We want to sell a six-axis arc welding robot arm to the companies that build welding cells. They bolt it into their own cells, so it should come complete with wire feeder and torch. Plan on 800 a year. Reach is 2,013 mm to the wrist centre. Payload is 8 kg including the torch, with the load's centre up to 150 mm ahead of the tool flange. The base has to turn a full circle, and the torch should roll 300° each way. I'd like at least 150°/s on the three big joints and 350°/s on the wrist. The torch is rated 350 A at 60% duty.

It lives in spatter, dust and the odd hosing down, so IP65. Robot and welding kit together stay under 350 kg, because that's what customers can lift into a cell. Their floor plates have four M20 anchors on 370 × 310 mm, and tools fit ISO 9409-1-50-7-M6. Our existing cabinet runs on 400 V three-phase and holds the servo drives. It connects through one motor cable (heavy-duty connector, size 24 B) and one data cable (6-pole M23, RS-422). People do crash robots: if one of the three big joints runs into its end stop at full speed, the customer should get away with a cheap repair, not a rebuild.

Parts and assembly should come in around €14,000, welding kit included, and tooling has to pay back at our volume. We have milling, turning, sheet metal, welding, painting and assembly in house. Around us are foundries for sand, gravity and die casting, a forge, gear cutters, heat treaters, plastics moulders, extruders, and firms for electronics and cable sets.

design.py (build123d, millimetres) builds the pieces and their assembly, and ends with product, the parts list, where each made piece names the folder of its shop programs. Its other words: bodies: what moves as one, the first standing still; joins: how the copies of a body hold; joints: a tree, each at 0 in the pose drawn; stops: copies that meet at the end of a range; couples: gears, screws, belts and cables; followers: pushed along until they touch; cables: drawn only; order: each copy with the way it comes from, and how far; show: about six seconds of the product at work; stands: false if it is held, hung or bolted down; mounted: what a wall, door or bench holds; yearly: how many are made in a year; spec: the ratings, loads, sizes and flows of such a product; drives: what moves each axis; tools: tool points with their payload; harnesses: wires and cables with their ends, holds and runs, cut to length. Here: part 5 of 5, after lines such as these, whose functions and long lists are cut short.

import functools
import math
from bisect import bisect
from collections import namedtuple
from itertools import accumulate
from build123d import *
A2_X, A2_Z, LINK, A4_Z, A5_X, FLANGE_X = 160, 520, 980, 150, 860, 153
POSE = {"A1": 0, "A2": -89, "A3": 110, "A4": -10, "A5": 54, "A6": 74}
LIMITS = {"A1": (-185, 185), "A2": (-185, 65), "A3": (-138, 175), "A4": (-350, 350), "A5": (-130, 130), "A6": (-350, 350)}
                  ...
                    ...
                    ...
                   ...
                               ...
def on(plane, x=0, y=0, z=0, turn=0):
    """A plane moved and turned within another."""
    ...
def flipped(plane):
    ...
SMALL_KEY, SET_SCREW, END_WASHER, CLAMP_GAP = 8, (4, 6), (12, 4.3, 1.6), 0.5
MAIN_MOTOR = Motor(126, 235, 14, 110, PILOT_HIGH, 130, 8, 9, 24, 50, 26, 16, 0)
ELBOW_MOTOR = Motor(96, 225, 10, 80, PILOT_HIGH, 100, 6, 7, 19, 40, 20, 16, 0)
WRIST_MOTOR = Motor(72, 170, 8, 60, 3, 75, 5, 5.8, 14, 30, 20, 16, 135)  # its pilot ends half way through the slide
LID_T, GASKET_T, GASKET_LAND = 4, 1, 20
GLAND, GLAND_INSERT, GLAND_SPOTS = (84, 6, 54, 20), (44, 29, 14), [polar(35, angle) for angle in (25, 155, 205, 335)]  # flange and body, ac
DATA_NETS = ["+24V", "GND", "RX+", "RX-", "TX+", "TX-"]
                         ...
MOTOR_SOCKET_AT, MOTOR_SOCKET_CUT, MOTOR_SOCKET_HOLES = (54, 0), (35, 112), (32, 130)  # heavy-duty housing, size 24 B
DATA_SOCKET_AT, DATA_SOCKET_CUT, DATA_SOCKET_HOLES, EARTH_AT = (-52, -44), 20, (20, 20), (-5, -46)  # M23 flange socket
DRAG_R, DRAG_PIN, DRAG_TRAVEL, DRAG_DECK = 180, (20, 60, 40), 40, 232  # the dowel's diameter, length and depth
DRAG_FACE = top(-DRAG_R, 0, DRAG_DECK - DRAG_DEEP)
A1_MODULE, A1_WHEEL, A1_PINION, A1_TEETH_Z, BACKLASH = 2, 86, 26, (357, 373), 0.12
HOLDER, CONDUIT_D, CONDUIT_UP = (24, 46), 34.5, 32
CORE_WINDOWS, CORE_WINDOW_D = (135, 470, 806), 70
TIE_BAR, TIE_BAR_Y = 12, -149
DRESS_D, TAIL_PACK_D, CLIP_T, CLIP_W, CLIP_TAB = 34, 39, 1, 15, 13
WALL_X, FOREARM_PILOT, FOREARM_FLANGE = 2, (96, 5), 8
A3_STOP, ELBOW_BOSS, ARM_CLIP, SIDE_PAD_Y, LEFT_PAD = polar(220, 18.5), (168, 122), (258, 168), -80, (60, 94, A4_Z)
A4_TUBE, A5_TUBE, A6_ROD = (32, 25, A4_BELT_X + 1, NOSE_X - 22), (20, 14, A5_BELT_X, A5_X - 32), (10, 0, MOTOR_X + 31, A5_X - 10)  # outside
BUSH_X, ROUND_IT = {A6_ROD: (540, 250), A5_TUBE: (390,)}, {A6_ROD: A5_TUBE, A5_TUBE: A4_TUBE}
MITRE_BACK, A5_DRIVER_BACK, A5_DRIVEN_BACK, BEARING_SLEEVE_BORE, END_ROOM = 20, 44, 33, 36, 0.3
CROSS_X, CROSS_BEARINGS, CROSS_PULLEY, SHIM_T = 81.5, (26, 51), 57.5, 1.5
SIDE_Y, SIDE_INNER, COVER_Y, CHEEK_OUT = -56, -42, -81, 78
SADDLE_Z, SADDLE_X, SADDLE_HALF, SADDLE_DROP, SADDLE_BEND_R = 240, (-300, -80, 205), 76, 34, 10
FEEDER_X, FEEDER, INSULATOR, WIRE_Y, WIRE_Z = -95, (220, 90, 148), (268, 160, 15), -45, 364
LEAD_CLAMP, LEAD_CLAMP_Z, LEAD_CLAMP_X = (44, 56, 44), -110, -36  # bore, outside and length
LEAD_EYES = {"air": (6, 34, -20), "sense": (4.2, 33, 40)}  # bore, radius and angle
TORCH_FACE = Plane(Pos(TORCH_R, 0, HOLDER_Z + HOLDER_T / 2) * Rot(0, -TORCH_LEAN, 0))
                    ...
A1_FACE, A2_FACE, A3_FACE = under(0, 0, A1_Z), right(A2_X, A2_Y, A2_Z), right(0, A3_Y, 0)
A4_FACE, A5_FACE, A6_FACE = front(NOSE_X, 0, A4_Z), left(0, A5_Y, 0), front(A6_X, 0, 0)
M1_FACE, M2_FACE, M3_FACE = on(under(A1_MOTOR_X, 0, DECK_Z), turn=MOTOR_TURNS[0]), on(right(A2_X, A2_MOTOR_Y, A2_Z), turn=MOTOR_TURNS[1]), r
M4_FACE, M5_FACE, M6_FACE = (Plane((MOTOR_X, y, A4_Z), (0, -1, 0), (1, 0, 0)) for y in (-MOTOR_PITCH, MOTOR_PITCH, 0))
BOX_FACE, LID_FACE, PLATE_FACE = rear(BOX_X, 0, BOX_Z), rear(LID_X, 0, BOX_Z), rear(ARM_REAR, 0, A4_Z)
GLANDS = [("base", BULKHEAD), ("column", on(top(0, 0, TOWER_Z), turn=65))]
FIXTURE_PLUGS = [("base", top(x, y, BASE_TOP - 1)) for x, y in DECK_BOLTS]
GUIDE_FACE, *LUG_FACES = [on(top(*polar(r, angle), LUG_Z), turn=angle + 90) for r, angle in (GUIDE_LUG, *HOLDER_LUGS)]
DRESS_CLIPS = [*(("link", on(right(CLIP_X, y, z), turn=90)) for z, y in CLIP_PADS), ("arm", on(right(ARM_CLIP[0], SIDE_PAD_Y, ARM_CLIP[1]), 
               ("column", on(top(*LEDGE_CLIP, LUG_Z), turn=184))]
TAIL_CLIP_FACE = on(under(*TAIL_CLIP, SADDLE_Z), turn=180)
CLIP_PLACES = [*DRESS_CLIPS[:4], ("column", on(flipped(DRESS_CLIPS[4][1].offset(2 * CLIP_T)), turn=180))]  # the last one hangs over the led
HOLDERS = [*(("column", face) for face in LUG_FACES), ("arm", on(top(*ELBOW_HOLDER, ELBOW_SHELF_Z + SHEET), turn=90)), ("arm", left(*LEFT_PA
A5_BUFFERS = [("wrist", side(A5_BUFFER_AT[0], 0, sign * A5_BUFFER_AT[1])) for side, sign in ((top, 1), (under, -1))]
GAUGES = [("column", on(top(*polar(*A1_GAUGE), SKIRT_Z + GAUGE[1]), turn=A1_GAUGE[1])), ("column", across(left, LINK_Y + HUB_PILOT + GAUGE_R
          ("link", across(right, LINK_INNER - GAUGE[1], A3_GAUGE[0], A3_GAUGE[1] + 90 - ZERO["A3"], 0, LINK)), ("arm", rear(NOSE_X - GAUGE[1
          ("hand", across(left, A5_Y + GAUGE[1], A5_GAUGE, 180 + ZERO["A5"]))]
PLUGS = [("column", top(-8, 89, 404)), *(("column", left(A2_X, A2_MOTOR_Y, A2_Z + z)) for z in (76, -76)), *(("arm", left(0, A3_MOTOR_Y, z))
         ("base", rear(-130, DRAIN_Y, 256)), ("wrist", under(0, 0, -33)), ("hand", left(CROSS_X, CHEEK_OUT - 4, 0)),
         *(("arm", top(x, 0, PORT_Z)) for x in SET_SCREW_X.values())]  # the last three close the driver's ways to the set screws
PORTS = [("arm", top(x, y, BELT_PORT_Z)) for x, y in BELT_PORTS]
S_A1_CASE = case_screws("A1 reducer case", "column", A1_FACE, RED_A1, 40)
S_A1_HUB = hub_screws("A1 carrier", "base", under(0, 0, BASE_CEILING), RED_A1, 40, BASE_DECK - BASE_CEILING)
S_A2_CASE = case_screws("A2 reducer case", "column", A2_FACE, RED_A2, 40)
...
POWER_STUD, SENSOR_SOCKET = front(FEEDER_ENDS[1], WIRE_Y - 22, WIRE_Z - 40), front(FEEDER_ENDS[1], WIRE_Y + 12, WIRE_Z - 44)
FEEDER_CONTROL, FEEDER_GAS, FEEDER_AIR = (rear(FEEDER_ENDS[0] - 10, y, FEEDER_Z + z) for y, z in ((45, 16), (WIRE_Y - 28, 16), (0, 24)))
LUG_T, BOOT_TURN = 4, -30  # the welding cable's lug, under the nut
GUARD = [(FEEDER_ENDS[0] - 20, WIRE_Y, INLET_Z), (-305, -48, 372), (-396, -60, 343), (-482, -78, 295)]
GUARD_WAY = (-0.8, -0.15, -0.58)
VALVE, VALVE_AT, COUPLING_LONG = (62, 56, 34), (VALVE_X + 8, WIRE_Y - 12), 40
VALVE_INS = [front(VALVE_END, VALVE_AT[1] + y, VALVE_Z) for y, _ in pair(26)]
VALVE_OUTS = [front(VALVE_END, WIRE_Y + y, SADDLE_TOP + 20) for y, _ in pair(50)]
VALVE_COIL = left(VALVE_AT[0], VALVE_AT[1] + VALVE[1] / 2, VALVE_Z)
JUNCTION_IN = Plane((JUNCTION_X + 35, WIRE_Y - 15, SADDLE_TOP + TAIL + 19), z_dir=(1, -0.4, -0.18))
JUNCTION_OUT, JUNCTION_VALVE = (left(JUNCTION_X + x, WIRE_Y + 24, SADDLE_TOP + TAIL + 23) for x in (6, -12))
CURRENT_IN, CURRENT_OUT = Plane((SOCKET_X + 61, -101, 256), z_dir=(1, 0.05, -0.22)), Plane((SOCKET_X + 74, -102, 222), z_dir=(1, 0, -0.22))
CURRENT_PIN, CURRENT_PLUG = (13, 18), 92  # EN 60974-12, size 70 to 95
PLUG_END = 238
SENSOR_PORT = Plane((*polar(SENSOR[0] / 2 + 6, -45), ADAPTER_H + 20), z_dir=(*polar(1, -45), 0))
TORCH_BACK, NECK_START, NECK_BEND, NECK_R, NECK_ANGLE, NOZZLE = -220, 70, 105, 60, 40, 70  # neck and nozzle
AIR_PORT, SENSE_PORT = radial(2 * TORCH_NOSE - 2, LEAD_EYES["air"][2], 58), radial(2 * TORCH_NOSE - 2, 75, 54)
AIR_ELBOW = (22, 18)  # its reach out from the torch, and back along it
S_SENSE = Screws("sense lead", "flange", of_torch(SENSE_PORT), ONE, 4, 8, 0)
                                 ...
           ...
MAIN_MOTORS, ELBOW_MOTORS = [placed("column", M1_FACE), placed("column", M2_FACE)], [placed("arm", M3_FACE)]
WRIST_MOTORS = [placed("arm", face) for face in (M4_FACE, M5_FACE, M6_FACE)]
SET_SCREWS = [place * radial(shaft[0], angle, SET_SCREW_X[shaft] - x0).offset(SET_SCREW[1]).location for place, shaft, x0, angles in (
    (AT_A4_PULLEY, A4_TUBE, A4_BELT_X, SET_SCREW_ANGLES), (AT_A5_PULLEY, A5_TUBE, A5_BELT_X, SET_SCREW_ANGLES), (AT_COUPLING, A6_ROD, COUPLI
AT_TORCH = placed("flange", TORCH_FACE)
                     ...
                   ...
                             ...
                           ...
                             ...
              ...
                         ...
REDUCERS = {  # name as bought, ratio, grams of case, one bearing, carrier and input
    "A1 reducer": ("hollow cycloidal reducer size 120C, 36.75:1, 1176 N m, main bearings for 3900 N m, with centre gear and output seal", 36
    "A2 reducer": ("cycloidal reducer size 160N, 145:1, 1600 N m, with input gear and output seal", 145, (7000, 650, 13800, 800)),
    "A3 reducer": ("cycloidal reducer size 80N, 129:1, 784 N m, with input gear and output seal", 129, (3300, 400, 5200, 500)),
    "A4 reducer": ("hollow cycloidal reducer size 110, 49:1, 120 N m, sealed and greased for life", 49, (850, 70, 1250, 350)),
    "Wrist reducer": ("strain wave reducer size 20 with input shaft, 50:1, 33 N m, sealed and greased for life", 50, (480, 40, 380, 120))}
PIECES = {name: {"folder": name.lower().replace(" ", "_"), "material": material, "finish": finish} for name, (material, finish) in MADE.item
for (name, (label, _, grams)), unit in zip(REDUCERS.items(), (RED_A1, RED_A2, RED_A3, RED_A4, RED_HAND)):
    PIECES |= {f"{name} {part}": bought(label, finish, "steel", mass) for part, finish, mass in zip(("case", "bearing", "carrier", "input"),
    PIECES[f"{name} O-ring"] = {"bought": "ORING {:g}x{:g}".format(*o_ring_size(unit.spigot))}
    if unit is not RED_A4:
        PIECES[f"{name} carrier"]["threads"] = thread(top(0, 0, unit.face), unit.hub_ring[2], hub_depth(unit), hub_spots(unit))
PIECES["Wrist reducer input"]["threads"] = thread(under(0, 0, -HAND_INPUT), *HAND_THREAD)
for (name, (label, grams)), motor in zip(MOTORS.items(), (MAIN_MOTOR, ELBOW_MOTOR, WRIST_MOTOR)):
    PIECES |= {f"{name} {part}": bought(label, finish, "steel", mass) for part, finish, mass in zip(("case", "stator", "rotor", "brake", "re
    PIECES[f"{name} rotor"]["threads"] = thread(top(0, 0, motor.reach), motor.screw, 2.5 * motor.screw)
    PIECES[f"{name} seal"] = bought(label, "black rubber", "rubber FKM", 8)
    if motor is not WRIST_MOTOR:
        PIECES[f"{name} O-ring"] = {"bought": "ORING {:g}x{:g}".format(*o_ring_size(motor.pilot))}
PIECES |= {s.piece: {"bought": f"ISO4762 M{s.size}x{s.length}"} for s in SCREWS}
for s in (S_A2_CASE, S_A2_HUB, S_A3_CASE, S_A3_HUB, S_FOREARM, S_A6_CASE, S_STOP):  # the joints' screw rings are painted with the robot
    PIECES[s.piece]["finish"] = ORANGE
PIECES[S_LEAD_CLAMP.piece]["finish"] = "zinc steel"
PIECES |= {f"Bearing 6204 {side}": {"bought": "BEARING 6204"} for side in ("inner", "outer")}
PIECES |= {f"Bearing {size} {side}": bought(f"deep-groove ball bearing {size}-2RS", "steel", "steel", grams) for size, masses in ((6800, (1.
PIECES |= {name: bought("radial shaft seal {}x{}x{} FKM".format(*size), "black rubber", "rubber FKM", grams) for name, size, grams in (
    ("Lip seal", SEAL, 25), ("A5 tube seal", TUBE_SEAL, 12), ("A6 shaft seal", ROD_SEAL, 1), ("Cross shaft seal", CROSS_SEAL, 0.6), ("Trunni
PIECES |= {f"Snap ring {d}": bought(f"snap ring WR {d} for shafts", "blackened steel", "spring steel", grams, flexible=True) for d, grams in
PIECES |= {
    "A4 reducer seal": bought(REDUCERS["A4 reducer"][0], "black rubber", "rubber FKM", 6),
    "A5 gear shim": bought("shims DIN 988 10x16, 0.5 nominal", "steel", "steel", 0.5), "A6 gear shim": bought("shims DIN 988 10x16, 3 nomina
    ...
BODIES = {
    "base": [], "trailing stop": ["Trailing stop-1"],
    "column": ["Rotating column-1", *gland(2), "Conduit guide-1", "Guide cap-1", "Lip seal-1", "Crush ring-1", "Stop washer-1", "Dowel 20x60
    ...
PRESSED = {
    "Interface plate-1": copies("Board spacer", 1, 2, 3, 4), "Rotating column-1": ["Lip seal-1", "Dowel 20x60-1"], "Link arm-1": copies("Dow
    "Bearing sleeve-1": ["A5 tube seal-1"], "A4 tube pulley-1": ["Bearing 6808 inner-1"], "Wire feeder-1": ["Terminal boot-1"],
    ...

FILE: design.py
BONDED = {  # retaining compound, sealant for the liner, the crush tubes and the bearing sleeve; keys carry the torque, and each gear's thrust goes into a shoulder or a bearing
    "Base frame-1": ["Cable sleeve-1", *copies("Crush tube", 1, 2)], "Cable sleeve-1": ["Cable liner-1"], "Arm housing-1": ["Elbow stop pin-1"], "Elbow stop pin-1": ["Stop buffer-1"], "Wrist body-1": ["Bearing sleeve-1"],
    "Main motor rotor-1": ["A1 pinion-1"], "Main motor rotor-2": ["A2 reducer input-1"], "Elbow motor rotor-1": ["A3 reducer input-1"],
    "A4 tube-1": ["A4 reducer input-1"], "A5 tube-1": ["A5 driving mitre gear-1"], "A6 shaft-1": ["A6 mitre gear-3"], "Cross shaft-1": ["A6 mitre gear-1"], "Cross shaft-2": ["A6 mitre gear-2"]}
CLAMPED = {"Torch holder-1": ["Torch handle-1"], "Torch lead clamp-1": ["Torch handle-1"]}
LINKED = {"Support rod-1": ["Cable hanger-1"]}
SNAPPED = {f"Dress pack clip-{n}": [f"Hose carrier-{n}"] for n in range(1, 6)}
JOINS = [[part, host, how] for how, hosts in (("press", PRESSED), ("glue", BONDED), ("clamp", CLAMPED), ("linked", LINKED), ("snap", SNAPPED)) for host, parts in hosts.items() for part in parts]


def hinge(name, on_link, moves, frame, at, axis):
    travel = {"range": [end - POSE[name] for end in LIMITS[name]]} if name in LIMITS else {}
    return {"name": name, "type": "hinge", "on": on_link, "moves": moves, "at": point(frame, *at), "axis": way(frame, *axis), **travel}


def spindle(name, on_link, at, axis): return hinge(name, on_link, name, on_link, at, axis)
def geared(follows, drive, ratio, *between, **more): return {"follows": follows, "drive": drive, "ratio": ratio, "between": list(between), **more}
def reduced(follows, drive, sign, name, n=1): return geared(follows, drive, sign * REDUCERS[name][1], f"{name} input-{n}", f"{name} carrier-{n}", unit=True)
def belted(follows, drive, name, *between): return {"follows": follows, "drive": drive, "between": list(between), "belt": name}


X, Y, Z, ORIGIN = (1, 0, 0), (0, 1, 0), (0, 0, 1), (0, 0, 0)
JOINTS = [
    hinge("A1", "base", "column", "base", A1_FACE.origin, Z), hinge("A2", "column", "link", "column", A2_FACE.origin, Y), hinge("A3", "link", "arm", "arm", A3_FACE.origin, Y),
    hinge("A4", "arm", "wrist", "arm", A4_FACE.origin, X), hinge("A5", "wrist", "hand", "wrist", ORIGIN, Y), hinge("A6", "hand", "flange", "hand", A6_FACE.origin, X),
    spindle("A1 centre gear", "column", A1_FACE.origin, Z), spindle("A1 rotor", "column", M1_FACE.origin, Z), spindle("A2 rotor", "column", M2_FACE.origin, Y), spindle("A3 rotor", "arm", M3_FACE.origin, Y),
    spindle("A4 tube", "arm", (WALL_X, 0, A4_Z), X), spindle("A4 rotor", "arm", M4_FACE.origin, X),
    spindle("A5 input", "wrist", A5_FACE.origin, Y), spindle("A5 tube", "wrist", (-A5_DRIVER_BACK, 0, 0), X), spindle("A5 rotor", "arm", M5_FACE.origin, X),
    spindle("A6 input", "hand", A6_FACE.origin, X), spindle("hand shaft", "hand", (CROSS_X, SIDE_INNER, 0), Y), spindle("cross shaft", "wrist", (0, SIDE_INNER, 0), Y), spindle("A6 rotor", "wrist", (-MITRE_BACK, 0, 0), X),
    {"name": "trailing stop", "type": "slide", "on": "base", "moves": "trailing stop", "at": list(DRAG_FACE.origin), "axis": list(Y), "range": [-DRAG_TRAVEL, DRAG_TRAVEL]}]
STOPS = [{"joint": "trailing stop", "at": side * DRAG_TRAVEL, "between": ["Trailing stop-1", f"Crush tube-{n}"]} for n, side in ((1, -1), (2, 1))]
FOLLOWERS = [{"joint": "trailing stop", "between": ["Trailing stop-1", "Dowel 20x60-1"], "pushed": True}]
COUPLES = [  # turning A4 also turns the A5 and A6 trains, and A5 the A6 train, which the controller makes up for; each train is listed with its own axis only
    reduced("A1 centre gear", "A1", -1, "A1 reducer"), geared("A1 rotor", "A1 centre gear", -A1_WHEEL / A1_PINION, "A1 pinion-1", "A1 reducer input-1"),
    reduced("A2 rotor", "A2", 1, "A2 reducer"), reduced("A3 rotor", "A3", -1, "A3 reducer"),
    reduced("A4 tube", "A4", -1, "A4 reducer"), belted("A4 rotor", "A4 tube", "Motor belt-1", "A4 motor pulley-1", "A4 tube pulley-1"),
    reduced("A5 input", "A5", -1, "Wrist reducer"), geared("A5 tube", "A5 input", 1, "A5 driving mitre gear-1", "A5 driven mitre gear-1"), belted("A5 rotor", "A5 tube", "Motor belt-2", "A5 motor pulley-1", "A5 tube pulley-1"),
    reduced("A6 input", "A6", -1, "Wrist reducer", 2), geared("hand shaft", "A6 input", 1, "A6 mitre gear-2", "A6 mitre gear-4"),
    belted("cross shaft", "hand shaft", "Hand belt-1", "Hand pulley-1", "Hand pulley-2"), geared("A6 rotor", "cross shaft", -1, "A6 mitre gear-3", "A6 mitre gear-1")]
DRIVE_MOTORS = {"A1": ("Main motor", 1), "A2": ("Main motor", 2), "A3": ("Elbow motor", 1), "A4": ("Wrist motor", 1), "A5": ("Wrist motor", 2), "A6": ("Wrist motor", 3)}
# Rated and peak N m, degrees a second. The motors give the rated torques at 70 to 83% efficiency; A5 and A6 are limited by their gearheads.
RATINGS = {"A1": (950, 2300, 200), "A2": (1200, 3400, 175), "A3": (440, 1000, 190), "A4": (55, 120, 430), "A5": (33, 73, 430), "A6": (33, 73, 630)}
DRIVES = [{"joint": axis, "by": [f"{motor} stator-{n}", f"{motor} rotor-{n}"], **dict(zip(("rated", "peak", "speed"), RATINGS[axis])), "brake": True, **{"A5": {"with": "A4"}, "A6": {"with": "A4"}}.get(axis, {})}
          for axis, (motor, n) in DRIVE_MOTORS.items()]


# ---- Order of assembly
def first(*names): return {"put": list(names)}
def put(names, body, toward, travel): return {"put": [names] if isinstance(names, str) else names, "from": way(body, *toward), "travel": travel}
def fit(*sets): return [put(s.copies, s.body, s.face.z_dir, s.length + 2) for s in sets]
def fit_round(s, names=None): return [{"put": [name], "path": [[(s.length + 2) * v for v in way(s.body, *s.face.z_dir)], [80 * v for v in way(s.body, *(on(s.face, *spot).origin - s.face.origin))]]} for name, spot in zip(names or s.copies, s.spots)]
def group(name, *steps): return {"group": name, "steps": list(steps)}
def sealed(name, unit, ring_name, body, toward, *more): return group(name, first(*unit), put(ring_name, body, toward, 70), *more)
def reducer(name, n=1): return case_side(name, n) + [f"{name} carrier-{n}"] + [f"{name} input-{n}"] * (name not in ("A2 reducer", "A3 reducer")) + copies(f"{name} seal", 1, 2) * (name == "A4 reducer")
def hub(body, *names): return [put(name, body, Z, 70) for name in names] + [put(S_SHAFT_ENDS[body].copies, body, Z, 100)]
def servo(name, n): return stator_side(name, n) + [f"{name} rotor-{n}"]
def set_screws(*numbers): return [{"put": [f"Set screw-{n}"], "from": list(Plane(SET_SCREWS[n - 1]).z_dir), "travel": SET_SCREW[1] + 3} for n in numbers]
def head_gear(body, gear, n): return [put(f"{body[:2]} gear shim-1", body, DOWN, 20), put(f"Key 3x3-{10 + n}", body, X, 10), put(gear, body, DOWN, 20), put(f"Gear washer-{n}", body, DOWN, 20), *fit(S_MITRES[body])]
def seated(piece, spots, numbers, sets=None): return [step for n in numbers for step in [put(f"{piece}-{n}", spots[n - 1][0], spots[n - 1][1].z_dir, 80), *(fit(sets[n - 1]) if sets else [])]]


BACK, NEAR, DOWN = (-1, 0, 0), (0, -1, 0), (0, 0, -1)


def cross_shaft_steps(n, body):
    """A cross shaft goes in from the gear's side, and takes its outer bearing from the belt's."""
    return [group(body, first(f"Cross shaft-{n}"), put(f"Key 3x3-{2 * n - 1}", body, X, 10), put(f"A6 mitre gear-{n}", body, DOWN, 20), put(rings(6800, 2 * n - 1), body, Z, 60), put(f"Bearing spacer-{n}", body, Z, 60)),
            put(f"Cross shaft seal-{n}", body, Z, 20), put(f"@{body}", body, DOWN, 130), put(f"Wave spring-{n}", body, Z, 30), put(rings(6800, 2 * n), body, Z, 30), put(f"Shim ring-{n}", body, Z, 30), put(f"Key 3x3-{2 * n}", body, X, 10)]


def bush_steps(name, shaft, n, first_ring):
    """A guide bush with its O-ring goes on from the shaft's rear end, between two snap rings."""
    travel, bush = BUSH_X[shaft][n - 1] - shaft[2] + 30, f"{name} guide bush-{n}"
    ahead, behind = copies(f"Snap ring {shaft[0]}", first_ring, first_ring + 1)
    return [sealed(f"{name} guide {n}", [bush], f"{name} guide O-ring-{n}", "arm", BACK), *(put(part, "arm", BACK, travel) for part in (ahead, f"@{name} guide {n}", behind))]


def gland_steps(n, *path):
    """The slit insert and the two halves are closed round the cables, and slid along them onto the seat."""
    (body, face), (insert, *halves) = GLANDS[n - 1], gland(n)
    return [group(f"gland {n}", first(insert), *(put(half, body, face.y_dir * side, 30) for half, side in zip(halves, (-1, 1)))), {"put": [f"@gland {n}"], "path": list(path)}, put(S_GLANDS[n - 1].copies, body, face.z_dir, 160)]


def clip_steps(n):
    (body, pad), (_, face) = DRESS_CLIPS[n - 1], CLIP_PLACES[n - 1]
    return [group(f"clip {n}", first(f"Dress pack clip-{n}"), put(f"Hose carrier-{n}", body, face.z_dir, 40)), put(f"@clip {n}", body, pad.z_dir, 80), *fit(S_DRESS_CLIPS[n - 1])]


WRIST_STEPS = [
    first("Wrist body-1"), put("Seal ring-1", "wrist", NEAR, 30), *cross_shaft_steps(1, "cross shaft"),
    *seated("A5 buffer", A5_BUFFERS, (1, 2)), *seated("Oil plug", PLUGS, (7,)),
    sealed("driving gear", ["A5 driving mitre gear-1"], "A6 shaft seal-1", "wrist", X),
    group("inner shaft", first("A6 shaft-1"), put("Snap ring 10-1", "wrist", X, 30), put("@driving gear", "wrist", BACK, 920), put(rings(6800, 5), "wrist", X, 30), put("Shim ring-3", "wrist", X, 30), {"put": ["Key 3x3-5"], "path": [[2.5 * v for v in way("wrist", *NEAR)], [30 * v for v in way("wrist", *X)]]}, put("A6 mitre gear-3", "wrist", X, 20),
          *bush_steps("Shaft", A6_ROD, 1, 2), *bush_steps("Shaft", A6_ROD, 2, 4)),
    group("shafts", first("A5 tube-1"), put("Snap ring 20-1", "wrist", X, 40), put(rings(6204), "wrist", X, 40), put("Key 3x3-7", "wrist", Y, 10), put("Support ring-1", "wrist", X, 40), put("@inner shaft", "wrist", X, 920)),
    put("@shafts", "wrist", BACK, 110), sealed("bearing sleeve", ["Bearing sleeve-1"], "A5 tube seal-1", "wrist", X), put("@bearing sleeve", "wrist", BACK, 880),
    group("forearm", first("Forearm-1"), sealed("A4 reducer", reducer("A4 reducer"), "A4 reducer O-ring-1", "arm", BACK), put("@A4 reducer", "arm", X, 40), *fit(S_A4_CASE)),
    put("@forearm", "arm", BACK, 830), put(S_A4_HUB.copies, "arm", BACK, 310), *bush_steps("Tube", A5_TUBE, 1, 3),
    group("outer tube", first("A4 tube-1"), put("Tube bush-1", "arm", BACK, 30), put("Snap ring 32-1", "arm", BACK, 50), put(copies("Key 3x3", 9, 10), "arm", Y, 10)),
    put("@outer tube", "arm", BACK, 780), put("Snap ring 20-2", "arm", BACK, 50), put("Key 3x3-8", "wrist", Y, 10), put("Key 3x3-6", "wrist", NEAR, 10),
    sealed("A5 reducer", reducer("Wrist reducer", 1), "Wrist reducer O-ring-1", "wrist", NEAR, *head_gear("A5 input", "A5 driven mitre gear-1", 1)), put("@A5 reducer", "wrist", Y, 50), *fit(S_A5_CASE),
    group("hand", first("Tilt housing-1"), put(copies("Dowel 4x12", 1, 2), "hand", NEAR, 15), put(copies("Dowel 4x12", 3, 4), "hand", Y, 15), *cross_shaft_steps(2, "hand shaft"),
          sealed("A6 reducer", reducer("Wrist reducer", 2), "Wrist reducer O-ring-2", "hand", BACK, *head_gear("A6 input", "A6 mitre gear-4", 2)), put("@A6 reducer", "hand", X, 50), *fit(S_A6_CASE),
          group("flange", first("Tool flange-1"), put("Dowel 6x16-3", "hand", X, 20)), put("@flange", "hand", X, 10), *fit(S_A6_HUB)),
    put("@hand", "hand", NEAR, 40), put("Trunnion seal-1", "hand", NEAR, 30), put(rings(6805), "hand", NEAR, 30), put("Tilt cheek-1", "hand", Y, 40), *fit(S_A5_HUB, S_CHEEK), *seated("Oil plug", PLUGS, (8,)),
    put(copies("Hand pulley", 1, 2), "hand", NEAR, 20), put("Belt idler-1", "hand", NEAR, 20), *fit(S_IDLER), put("Hand belt-1", "hand", NEAR, 20), put(copies("Pulley washer", 1, 2), "hand", NEAR, 10), *fit(*S_PULLEYS.values()),
    put("Belt cover-1", "hand", NEAR, 40), *fit(S_COVER)]
ORDER = [
    first("Base frame-1"), put("Cable sleeve-1", "base", Z, 40), put("Cable liner-1", "base", DOWN, 180), *seated("Oil plug", PLUGS, (6,)), *seated("Fixture plug", FIXTURE_PLUGS, range(1, 6)),
    put(copies("Crush tube", 1, 2), "base", Z, 40), put("Trailing stop-1", "base", Z, 40), put("Stop cover-1", "base", Z, 40), *fit(S_DRAG),
    group("column", first("Rotating column-1"), put("Lip seal-1", "base", DOWN, 140), put("Dowel 20x60-1", "base", DOWN, 50),
          sealed("A1 reducer", reducer("A1 reducer"), "A1 reducer O-ring-1", "base", Z), put("@A1 reducer", "base", DOWN, 120), *fit(S_A1_CASE)),
    put("@column", "base", Z, 190), *fit(S_A1_HUB),
    sealed("A1 motor", servo("Main motor", 1), "Main motor O-ring-1", "base", DOWN, *hub("A1 rotor", "A1 pinion-1", "Washer M8-1")), put("@A1 motor", "base", Z, 100), *fit(S_M1),
    sealed("A2 reducer", reducer("A2 reducer"), "A2 reducer O-ring-1", "base", Y), put("@A2 reducer", "base", NEAR, 90), *fit(S_A2_CASE),
    sealed("A2 motor", servo("Main motor", 2), "Main motor O-ring-2", "base", NEAR, *hub("A2 rotor", "A2 reducer input-1")), *seated("Oil plug", PLUGS, (1, 2, 3)), put("@A2 motor", "base", Y, 200), *fit(S_M2),
    *seated("Gauge cartridge", GAUGES, (1, 2)), put("Crush ring-1", "base", NEAR, 60), put("Stop washer-1", "base", NEAR, 20), *fit(S_STOP),
    put("Conduit guide-1", "base", Z, 30), *fit(S_GUIDE), *seated("Conduit holder", HOLDERS, (1, 2), S_HOLDERS),
    group("link", first("Link arm-1"), put(copies("Dowel 10x20", 1, 2), "link", Y, 20), *seated("Gauge cartridge", GAUGES, (3,))),
    put("@link", "link", NEAR, 40), put("Pressure ring-1", "link", NEAR, 90), *fit(S_A2_HUB, S_LINK_EARTH),
    group("arm", first("Arm housing-1"), sealed("A3 reducer", reducer("A3 reducer"), "A3 reducer O-ring-1", "arm", Y), put("@A3 reducer", "arm", NEAR, 120), *fit(S_A3_CASE),
          *seated("Oil plug", PLUGS, (4, 5)), put("Zero post-1", "arm", NEAR, 40)),

    put("@arm", "arm", Y, 40), put("Elbow pressure ring-1", "link", NEAR, 90), *fit(S_A3_HUB),
    sealed("A3 motor", servo("Elbow motor", 1), "Elbow motor O-ring-1", "arm", NEAR, *hub("A3 rotor", "A3 reducer input-1")), put("@A3 motor", "arm", Y, 180), *fit(S_M3),
    group("wrist", *WRIST_STEPS), put("@wrist", "arm", X, 560), *fit_round(S_FOREARM), *seated("Gauge cartridge", GAUGES, (4, 5)),
    group("A4 pulley", first("A4 tube pulley-1"), put(rings(6808), "arm", X, 20), *set_screws(1, 2)), put("@A4 pulley", "arm", BACK, 100), put("Motor belt-1", "arm", BACK, 80),
    group("A5 pulley", first("A5 tube pulley-1"), *set_screws(3, 4)), put("@A5 pulley", "arm", BACK, 70), put("Motor belt-2", "arm", BACK, 60),
    group("coupling", first("Coupling-1"), *set_screws(5)), put("@coupling", "arm", BACK, 40),
    put(copies("Dowel 6x16", 1, 2), "arm", BACK, 20), put("Motor plate-1", "arm", BACK, 20), *fit(S_PLATE),
    group("A4 motor", first(*servo("Wrist motor", 1)), *hub("A4 rotor", "A4 motor pulley-1", "Shaft end washer-1"), put("Motor slide-1", "arm", X, 90), *fit(S_WRIST_MOTORS[0])), put("@A4 motor", "arm", BACK, 90),
    group("A5 motor", first(*servo("Wrist motor", 2)), *hub("A5 rotor", "A5 motor pulley-1", "Shaft end washer-2"), put("Motor slide-2", "arm", X, 90), *fit(S_WRIST_MOTORS[1])), put("@A5 motor", "arm", BACK, 90),
    *fit_round(S_SLIDES, copies("Slide washer", *range(1, 9))), *fit_round(S_SLIDES), put(servo("Wrist motor", 3), "arm", BACK, 210), *fit(S_WRIST_MOTORS[2]), *seated("Belt port plug", PORTS, (1, 2)), *seated("Oil plug", PLUGS, (9, 10, 11)),
    put("Elbow bracket-1", "arm", NEAR, 30), *fit(S_ELBOW), put("Elbow stop pin-1", "arm", NEAR, 80), put("Stop buffer-1", "arm", NEAR, 40), *seated("Conduit holder", HOLDERS, (3, 4), S_HOLDERS),
    *gland_steps(1, [-80, 0, 0]), *gland_steps(2, [0, 0, 20], [0, 130, 0]), put("Guide cap-1", "base", Z, 30), *fit(S_GUIDE_CAP),
    put("Floor plate-1", "base", DOWN, 20), *fit(S_FLOOR), put("Drain valve-1", "base", DOWN, 20), put("Connector box-1", "base", BACK, 20), *fit(S_BOX), put("Lid gasket-1", "base", BACK, 20), put(copies("Gasket washer", *range(1, 9)), "base", BACK, 20),
    group("interface", first("Interface plate-1"), put(copies("Board spacer", 1, 2, 3, 4), "base", BACK, 20), put("Motor socket-1", "base", BACK, 30), put("Data socket-1", "base", BACK, 30),
          *fit(S_MOTOR_SOCKET, S_DATA_SOCKET, S_EARTH), put("Earth nut-1", "base", BACK, 25), put("Resolver board-1", "base", X, 20), *fit(S_BOARD)),
    put("@interface", "base", BACK, 60), *fit(S_LID),
    put("Feeder bracket-1", "arm", Z, 50), *fit(S_SADDLE), put("Insulating plate-1", "arm", Z, 30),
    put("Wire feeder-1", "arm", Z, 30), *fit_round(S_FEEDER), put("Feeder motor-1", "arm", Z, 60), *fit(S_FEED_MOTOR), put("Feed rolls-1", "arm", NEAR, 60), *fit(S_FEED_PLATE), put(["Feeder door-1", *copies("Door hinge", 1, 2)], "arm", NEAR, 20), *fit(S_DOOR, S_HINGES),
    group("tail", first("Tail bar-1"), put("Control coupler-1", "arm", Z, 20), *fit(S_JUNCTION), put("Gas valve-1", "arm", DOWN, 40), *fit(S_VALVE), put(copies("Hose coupling", 1, 2), "arm", X, 12)),
    put("@tail", "arm", Z, 60), *fit(S_TAIL), put(["Current socket-1", "Current plug-1"], "arm", NEAR, 40), *fit(S_SOCKET), put("Tail clip-1", "arm", NEAR, 60), *fit(S_TAIL_CLIP),
    put("Wire conduit guard-1", "arm", BACK, 20), put("Rod block-1", "arm", Z, 20), *fit(S_ROD_BLOCK), put("Support rod-1", "arm", X, 80), *fit(S_ROD_PIN, S_ROD), put("Cable hanger-1", "arm", NEAR, 30), put("Torch plug-1", "arm", X, 20),
    *(step for n in range(1, 6) for step in clip_steps(n)), put("Power nut-1", "arm", X, 20), put("Terminal boot-1", "arm", X, 35),
    put("Torch adapter-1", "flange", Z, 20), *fit(S_ADAPTER), put("Collision sensor-1", "flange", Z, 20), *fit(S_SENSOR),
    group("torch", first("Torch handle-1"), put("Torch holder-1", "flange", TORCH_FACE.z_dir, 100), *fit(S_TORCH_CLAMP), put("Air elbow-1", "flange", of_torch(AIR_PORT).z_dir, 10), *fit(S_SENSE),
          put("Torch lead clamp-1", "flange", -TORCH_FACE.z_dir, 140), *fit(S_LEAD_CLAMP), put("Torch nut-1", "flange", -TORCH_FACE.z_dir, 90), put(["Torch neck-1", "Torch nozzle-1"], "flange", TORCH_FACE.z_dir, 20)),
    put("@torch", "flange", Z, 30), *fit(S_TORCH_HOLDER)]


# ---- Wiring. The cabinet, which isn't drawn, holds the fuses, the drives with their overload trips, the brake outputs and the stop circuit that cuts them.
# Motor socket: six drive outputs, 3 x 400 V, 7 A (A1, A2), 4 A (A3), 2 A (A4 to A6), and six brake outputs, 24 V, 1 A at most; one cable to each motor.
# Data socket: 24 V, 0.5 A and RS-422 for the resolver board, which excites and reads each resolver through a screened cable of its own.
# Earth: the socket's frame feeds the stud on the interface plate and a wire to the link arm; column and arm are earthed through their motors.
# Screens: each is clamped all round in its motor's plug. At the base a motor cable's goes on through its module to the cabinet's, and a resolver cable's through the board's spacers to the earthed plate.
# The work lead runs from the fixture straight back to the welding source.
# Welding source: up to the torch's 350 A at 60% duty, an arc voltage sense lead, shielding gas, and 24 V, 4 A for the feeder, the gas valve and the collision sensor, through the dress pack.
def led(body, *points): return [point(body, *p) for p in points]
def facing(place, word="out"): return {"at": list(place.position), word: list(Plane(place).z_dir)}
def end(copy, by, place, **more): return {"on": copy, "by": by, **facing(place), **more}
def fork(body, at, along): return {"at": point(body, *at), "along": way(body, *along)}
def held(copy, spot, eye): return {"by": copy, **facing(placed(*spot) * front(*eye).location, "along")}
def cable(kind, d, start, stop, nets, colours, amps, first_pin=1):
    return {"kind": kind, "d": d, "from": start, "to": stop, "cores": [[net, str(first_pin + k), str(k + 1), colour, load] for k, (net, colour, load) in enumerate(zip(nets, colours, amps))]}


POWER_COLOURS, SIGNAL_COLOURS = ("brown", "black", "grey", "green-yellow", "red", "blue", "white"), ("white", "brown", "green", "yellow", "grey", "pink", "blue", "red", "black", "violet")
MOTOR_LEADS = {"Main motor": (MAIN_MOTOR, "M23 8", 1.5, 10, 7, 1), "Elbow motor": (ELBOW_MOTOR, "M17 7", 0.75, 8.1, 4, 0.7), "Wrist motor": (WRIST_MOTOR, "M17 7", 0.5, 7.2, 2, 0.5)}  # plug, mm2, diameter, amps of a phase and of the brake
CONDUIT, IN_HOLDER = "conduit 25", (0, 0, CONDUIT_UP)
IN_LINK = [(0, TIE_BAR_Y - CONDUIT_D / 2, z) for z in CORE_WINDOWS]  # the conduit lies on three bars and is tied to the middle one through the core's window, so that it can twist inside the link
# Between the two glands the braided bundle hangs free in one sweep and rises through the nylon liner, so it touches no casting.
# A1 twists it by 315 degrees a metre on average and about 410 at the worst place; the cables are torsion cables for 450.
A1_SWEEP, TORSION = [(-65, 25, 102), (-8, 6, 168), (0, 0, 270), (0, 0, 400)], "screened robot cable for torsion of 450 deg/m"
CABLE_SET = {
    "name": "Robot cable set", "after": S_HOLDERS[3].copies[0],
    "ends": {"drives": end("Interface plate-1", "heavy-duty 50", flipped(on(LID_FACE, *MOTOR_SOCKET_AT, LID_T - 14)).location, drawn="Motor socket-1", amps=16),
             "earth": end(S_EARTH.copies[0], "ring M6", top(*S_EARTH.face.origin).location, row=list(X)),
             "bond": end(S_LINK_EARTH.copies[0], "ring M5", placed("link", Plane(S_LINK_EARTH.face.origin, z_dir=(1, 0, -1))), row=list(Y))},
    "holds": {"board": fork("base", (-208, 36, 104), (1, -0.3, -0.15)), "deck": fork("base", (-4, 150, 520), DOWN), "elbow": fork("arm", (LEFT_PAD[0] - 30, LEFT_PAD[1] + CONDUIT_UP, A4_Z), BACK),
              **{name: {"by": f"Gland insert-{n}", "after": f"Gland insert-{n}", **facing(placed(*spot) * up(GLAND[3] / 2), "along")} for n, (name, spot) in enumerate(zip(("box", "column"), GLANDS), 1)},
              **{f"h{n}": held(f"Conduit holder-{n}", spot, IN_HOLDER) for n, spot in enumerate(HOLDERS, 1)}, "guide": held("Guide cap-1", ("column", GUIDE_FACE), IN_HOLDER) | {"after": "Guide cap-1"},
              "link": {"tie": "Link arm-1", **fork("link", IN_LINK[1], Z)}},
    "runs": [{"via": ["drives", 235, *led("base", (-250, -60, 98), (-222, -12, 76), (-205, 24, 92)), "box"], "cover": "ties"}, ["board", 39, "box"], ["earth", 250, "board"],  # the leads to the interface plate let it come 80 mm off
             ["link", 80, *led("link", (24, -155, CORE_WINDOWS[1] - 20)), "bond"], *([f"J{n}", 200, "board"] for n in range(2, 8)),
             {"via": ["box", 590, *led("base", *A1_SWEEP), "column"], "cover": "braid"},
             {"via": ["column", 260, *led("base", (0, 75, 615)), "deck"], "cover": "ties"},
             ["deck", 460, *led("base", (-30, 195, 455), (-62, 258, 500), (-50, 225, 590)), "M1"], ["deck", 490, *led("base", (-35, 185, 465), (-70, 240, 515), (-55, 205, 620)), "R1"],
             ["deck", 128, "M2"], ["deck", 165, "R2"],
             {"via": ["deck", 295, *led("base", (-35, 180, 410), (-100, 170, 345)), "h2", 305, *led("base", (-222, 48, 336), (-224, -40, 336)), "guide", 156, "h1",
                      825, *led("base", (30, -215, 330), (85, -265, 385), (120, -285, 470), (155, -225, 525)), *led("link", IN_LINK[0]), "link",
                      1030, *led("link", IN_LINK[2], (-20, -160, 910), (5, -195, 950), (35, -300, 935), (80, -345, 930), (150, -305, 945), (205, -180, 965)), "h3", 412, *led("arm", (250, 0, 54), (222, 95, 85), (150, 126, 138)), "h4"], "cover": CONDUIT},
             ["h4", 30, "elbow"],
             ["elbow", 380, *led("arm", (-18, 172, 155), (50, 215, 160), (130, 195, 115)), "M3"], ["elbow", 340, *led("arm", (-15, 175, 145), (45, 228, 145), (112, 222, 105)), "R3"],
             ["elbow", 305, *led("arm", (-70, 128, 120), (-105, 70, 92)), "M4"], ["elbow", 345, *led("arm", (-70, 130, 112), (-115, 65, 84)), "R4"],
             ["elbow", 200, "M5"], ["elbow", 250, "R5"], ["elbow", 245, *led("arm", (-70, 128, 115)), "M6"], ["elbow", 258, *led("arm", (-80, 132, 110)), "R6"]],
    "wires": [["PE", "drives.49", "earth.1", "2.5 mm2 flex green-yellow"], ["PE", "drives.50", "bond.1", "2.5 mm2 flex green-yellow"]],
    "cables": []}
for n, ((name, copy), place) in enumerate(zip(DRIVE_MOTORS.values(), MAIN_MOTORS + ELBOW_MOTORS + WRIST_MOTORS), 1):
    motor, plug, mm2, d, phase, brake = MOTOR_LEADS[name]
    power, signal = (place * mouth.location for mouth in motor_sockets(motor))
    CABLE_SET["ends"] |= {f"M{n}": end(f"{name} case-{copy}", plug, power, keyed="axis number and length"), f"R{n}": end(f"{name} case-{copy}", "M12 8", signal, keyed="axis number and length"),
                          f"J{n + 1}": {"board": "Resolver board-1", "ref": f"J{n + 1}", "keyed": "axis number"}}
    CABLE_SET["cables"] += [cable(f"6x{mm2} {TORSION}, 600 V", d, "drives", f"M{n}", [f"U{n}", f"V{n}", f"W{n}", "PE", f"BRAKE{n}+", f"BRAKE{n}-", "SCREEN"], POWER_COLOURS, [phase] * 3 + [0, brake, brake, 0], 8 * n - 7),
                            cable(f"6x0.14 {TORSION}, twisted pairs", 5, f"J{n + 1}", f"R{n}", resolver_nets(n), SIGNAL_COLOURS, [0.05] * 6 + [0])]

DATA_LEAD = {
    "name": "Data lead", "after": S_BOARD.copies[0],
    "ends": {"J1": {"board": "Resolver board-1", "ref": "J1", "keyed": "length"}, "socket": end("Interface plate-1", "M23 6", flipped(on(LID_FACE, *DATA_SOCKET_AT, LID_T - 10)).location, drawn="Data socket-1")},
    "runs": [{"via": ["J1", 80, "socket"], "cover": "twisted"}],
    "wires": [[net, f"J1.{k}", f"socket.{k}", f"AWG24 {colour}", 0.5 if k < 3 else 0.03] for k, (net, colour) in enumerate(zip(DATA_NETS, SIGNAL_COLOURS), 1)]}

WELD_AMPS = 270  # root mean square over the duty cycle
FEEDER_NETS, FEEDER_AMPS = ["FEED+", "FEED-", "TACHO A", "TACHO B", "+24V", "0V", "GAS", "CRASH", "PURGE", "TOUCH"], [4, 4] + [0.3] * 8
BOOT = on(POWER_STUD, z=8, turn=BOOT_TURN)
PACK_CLIPS = {f"c{n}": held(f"Dress pack clip-{n}", spot, clip_eye(DRESS_D)) for n, spot in enumerate(CLIP_PLACES, 1)}
SHOULDER_LOOP = led("base", (90, -270, 290), (195, -300, 330), (250, -340, 410), (200, -360, 515), (140, -325, 580), (105, -265, 620))
ELBOW_LOOP = led("link", (0, -280, 900), (30, -400, 930), (110, -450, 970), (205, -370, 985), (280, -210, 965))
DRESS_PACK = {  # from the column it goes on over the floor to the welding source; that length is left off
    "name": "Dress pack", "after": S_DRESS_CLIPS[-1].copies[0],
    "ends": {"source": {"by": "open", "body": "column", "at": [-200, -262, 268], "out": [1, 0.05, 0.15]}, "stud": end("Wire feeder-1", "ring M10", placed("arm", Plane(BOOT.origin, z_dir=-BOOT.y_dir)), row=way("arm", *X)),
             "plug": end("Current plug-1", "screw", placed("arm", CURRENT_IN.offset(CURRENT_PLUG))), "socket": end("Current socket-1", "screw", placed("arm", CURRENT_OUT)),
             **{name: end(f"Hose coupling-{n}", "fitting", placed("arm", port.offset(COUPLING_LONG))) for n, (name, port) in enumerate(zip(("gas", "air"), VALVE_INS), 1)},
             "control": end("Control coupler-1", "M23 12", placed("arm", JUNCTION_IN))},
    "holds": {**PACK_CLIPS, "c6": held("Tail clip-1", ("arm", TAIL_CLIP_FACE), clip_eye(TAIL_PACK_D)),
              "saddle": {"tie": "Feeder bracket-1", **fork("arm", (TIE_AT[0], -SADDLE_HALF - DRESS_D / 2 - 1, SADDLE_Z - 18), (-1, 0, 0.15))},
              "front": fork("arm", (-35, -96.5, 226), BACK), "cuff": fork("arm", (-230, -83.5, 219.5), BACK), "tape": fork("arm", (-283, -82, 219.5), BACK)},
    "runs": [{"via": ["source", 212, "c5", 660, *SHOULDER_LOOP, "c1", 358.5, "c2", 335, "c3", 740, *ELBOW_LOOP, "c4", 206, "saddle", 95.5, "front", 166, "c6", 30, "cuff"], "cover": "sleeve"},
             {"via": ["cuff", 53, "tape"], "cover": "blue tape"}, ["tape", 58, "plug"], ["tape", 88, "gas"], ["tape", 98, "air"], ["cuff", 114, *led("arm", (-266, -95, 251)), "control"],
             ["cuff", 205, *led("arm", (-290, -108, 194), (-345, -106, 203)), "socket"], ["front", 123, "stud"]],
    "wires": [["WELD", "source.11", "plug.1", "95 mm2 flex black", WELD_AMPS], ["WELD", "socket.1", "stud.1", "95 mm2 flex black", WELD_AMPS]],  # rubber welding cable H01N2-D
    "cables": [*({"kind": f"black {name} hose", "d": 15, "from": "source", "to": name} for name in ("gas", "air")), cable("10x0.75 robot cable", 10, "source", "control", FEEDER_NETS, SIGNAL_COLOURS, FEEDER_AMPS)]}

BRAKE_HOSE = {  # air for the feeder's wire brake, which holds the wire while the torch feels for the seam; it lies outside the sleeve
    "name": "Wire brake hose", "after": S_DRESS_CLIPS[-1].copies[0],
    "ends": {"source": {**DRESS_PACK["ends"]["source"], "at": [-200, -280, 279]}, "feeder": end("Wire feeder-1", "fitting", placed("arm", on(POWER_STUD, -10, 22)))},
    "holds": {f"t{n}": held(f"Hose carrier-{n}", spot, ON_PACK) for n, spot in enumerate(CLIP_PLACES, 1)},
    "runs": [["source", 218, *led("base", (-100, -262, 255)), "t5",
              700, *led("base", (85, -230, 260), (175, -235, 250), (270, -260, 285), (305, -290, 375), (265, -295, 470), (200, -280, 530), (145, -260, 575)), "t1", 358.3, "t2", 335, "t3",
              710, *led("link", (-30, -285, 900), (5, -320, 950), (60, -360, 975), (170, -375, 965), (260, -330, 945), (305, -235, 945), (320, -155, 975)), "t4",
              305, *led("arm", (205, -118, 205), (140, -114, 245), (90, -95, 315)), "feeder"]],
    "cables": [{"kind": "white PU hose 6x4", "d": BRAKE_HOSE_D, "from": "source", "to": "feeder"}]}

GAS_LINK, AIR_LINK = ({"name": f"{name} link", "after": S_TAIL.copies[0], "ends": {"valve": end("Gas valve-1", "fitting", placed("arm", outlet)), "feeder": end("Wire feeder-1", "fitting", placed("arm", inlet))},
                       "runs": [["valve", 198, "feeder"]], "cables": [{"kind": f"{colour} {name.lower()} hose", "d": 11, "from": "valve", "to": "feeder"}]}
                      for name, colour, outlet, inlet in zip(("Gas", "Air"), ("red", "black"), VALVE_OUTS, (FEEDER_GAS, FEEDER_AIR)))
FEEDER_LEAD = {"name": "Feeder lead", "ends": {"coupler": end("Control coupler-1", "lead", placed("arm", JUNCTION_OUT)), "feeder": end("Wire feeder-1", "M17 10", placed("arm", FEEDER_CONTROL))},
               "runs": [["coupler", 165, "feeder"]], "cables": [cable("10x0.5 robot cable", 8.3, "coupler", "feeder", FEEDER_NETS, SIGNAL_COLOURS, FEEDER_AMPS)]}
VALVE_LEAD = {"name": "Valve lead", "ends": {"coil": end("Gas valve-1", "lead", placed("arm", VALVE_COIL)), "coupler": end("Control coupler-1", "M8 3", placed("arm", JUNCTION_VALVE))},
              "runs": [["coil", 130, "coupler"]], "cables": [cable("3x0.25 cable", 4.3, "coil", "coupler", ["GAS", "0V", "PURGE"], SIGNAL_COLOURS, [0.3] * 3)]}
# The cable's slack, which lets A4 and A6 turn to their ends, lies in a level S through the hanger's ring
TORCH_WAY = led("arm", (430, 135, 385), (650, 350, 325), (795, 375, 320), (885, 275, 340), (930, 95, 400), (800, -175, 360), (795, -240, 300), (845, -165, 190))
TORCH_PACK = {  # the torch's own cable, the air hose and two leads in a sleeve, which slides and turns in the hanger's ring
    "name": "Torch cable",
    "ends": {"plug": end("Torch plug-1", "mould", placed("arm", front(PLUG_END, WIRE_Y, WIRE_Z))), "torch": end("Torch handle-1", "mould", AT_TORCH * under(0, 0, TORCH_BACK).location),
             "feeder": end("Wire feeder-1", "M8 3", placed("arm", SENSOR_SOCKET.offset(12))), "sensor": end("Collision sensor-1", "M8 3", placed("flange", SENSOR_PORT)),
             "blast": end("Air elbow-1", "fitting", AT_TORCH * AIR_PORT.location * rear(-AIR_ELBOW[1], 0, AIR_ELBOW[0]).location),
             "nozzle": end(S_SENSE.copies[0], "ring M4", AT_TORCH * Plane(SENSE_PORT.origin, z_dir=SENSE_PORT.y_dir - SENSE_PORT.x_dir / 2).location, row=way("flange", *S_SENSE.face.z_dir))},
    "holds": {"rear": fork("arm", (PLUG_END + 40, WIRE_Y, WIRE_Z), X), "front": facing(AT_TORCH * up(TORCH_BACK - 25), "along"),
              **{name: {"by": "Torch lead clamp-1", **facing(AT_TORCH * Pos(*polar(r, angle), LEAD_CLAMP_Z), "along")} for name, (_, r, angle) in LEAD_EYES.items()}},
    "runs": [["plug", 40, "rear"], ["feeder", 240, *led("arm", (150, -12, 325)), "rear"], {"via": ["rear", 1320, *TORCH_WAY, "front"], "cover": "sleeve"},
             ["front", 25, "torch"], ["front", 220, "sensor"], ["front", 160, "air", 154, "blast"], ["front", 150, "sense", 172, "nozzle"]],
    "wires": [["TOUCH", "plug.2", "nozzle.1", "4 mm2 flex white", 0.1]],
    "cables": [{"kind": "black coaxial welding hose for torsion of 300 deg/m", "d": 14.5, "from": "plug", "to": "torch", "amps": WELD_AMPS},  # ready made: 50 mm2 of copper round the gas hose, in which the wire's liner lies
               {"kind": "black PU hose 6x4", "d": 6, "from": "plug", "to": "blast"},
               cable("2x0.25 robot cable", 4, "feeder", "sensor", ["+24V", "CRASH"], SIGNAL_COLOURS, [0.05] * 2)]}
HARNESSES = [CABLE_SET, DATA_LEAD, DRESS_PACK, BRAKE_HOSE, GAS_LINK, AIR_LINK, FEEDER_LEAD, VALVE_LEAD, TORCH_PACK]
WIRE_CONDUIT = {"d": 13, "finish": "#1850b4 plastic", "through": [  # carries the welding wire up from its drum, which isn't drawn, so its lower end is given on the column
    ["arm", point("arm", *GUARD[-1]), way("arm", *GUARD_WAY)], ["arm", [-268, -60, 1720], [0, 0, -1]], ["column", [-185, 10, 1100], [0.15, 0.25, -1]], ["column", [-135, 190, 560], [0.1, 0.4, -1]], ["column", [-110, 330, 200], [0, 0.4, -1]]]}

product = {
    "name": "Six-axis arc welding robot, 8 kg, 2,013 mm",
    "yearly": 800,
    "pieces": PIECES, "bodies": BODIES, "joins": JOINS, "joints": JOINTS, "stops": STOPS, "followers": FOLLOWERS, "couples": COUPLES, "drives": DRIVES, "order": ORDER, "harnesses": HARNESSES, "cables": [WIRE_CONDUIT],
    "tools": [{"on": "Tool flange-1", "at": point("flange", *ORIGIN), "payload_kg": 8}],  # the rating includes the torch set, which is drawn as well
    "stands": False, "mounted": ["Base frame-1"],  # four M20 anchors; it works behind the cell's fence
    "show": [
        {"move": {"A2": -14, "A3": -8, "A5": -16}, "seconds": 0.8},
        {"move": {"A1": -150, "A2": 10, "A3": -12, "A4": 18, "A5": -10, "A6": -35}, "seconds": 1.4},
        {"move": {"A1": 40, "A2": 14, "A3": -10, "A4": -18, "A5": 8, "A6": 30}, "seconds": 1.6},
        {"move": {"A1": 0, "A2": 0, "A3": 0, "A4": 0, "A5": 0, "A6": 0}, "seconds": 2.4, "steady": True}],
    "spec": {"grams": 301000 + 12000, "volts": 400, "ip": 65, "mates": [["Tool flange-1", "PCD 50"]]},  # the pieces' mass with the welding kit, and an estimate for the wiring
}
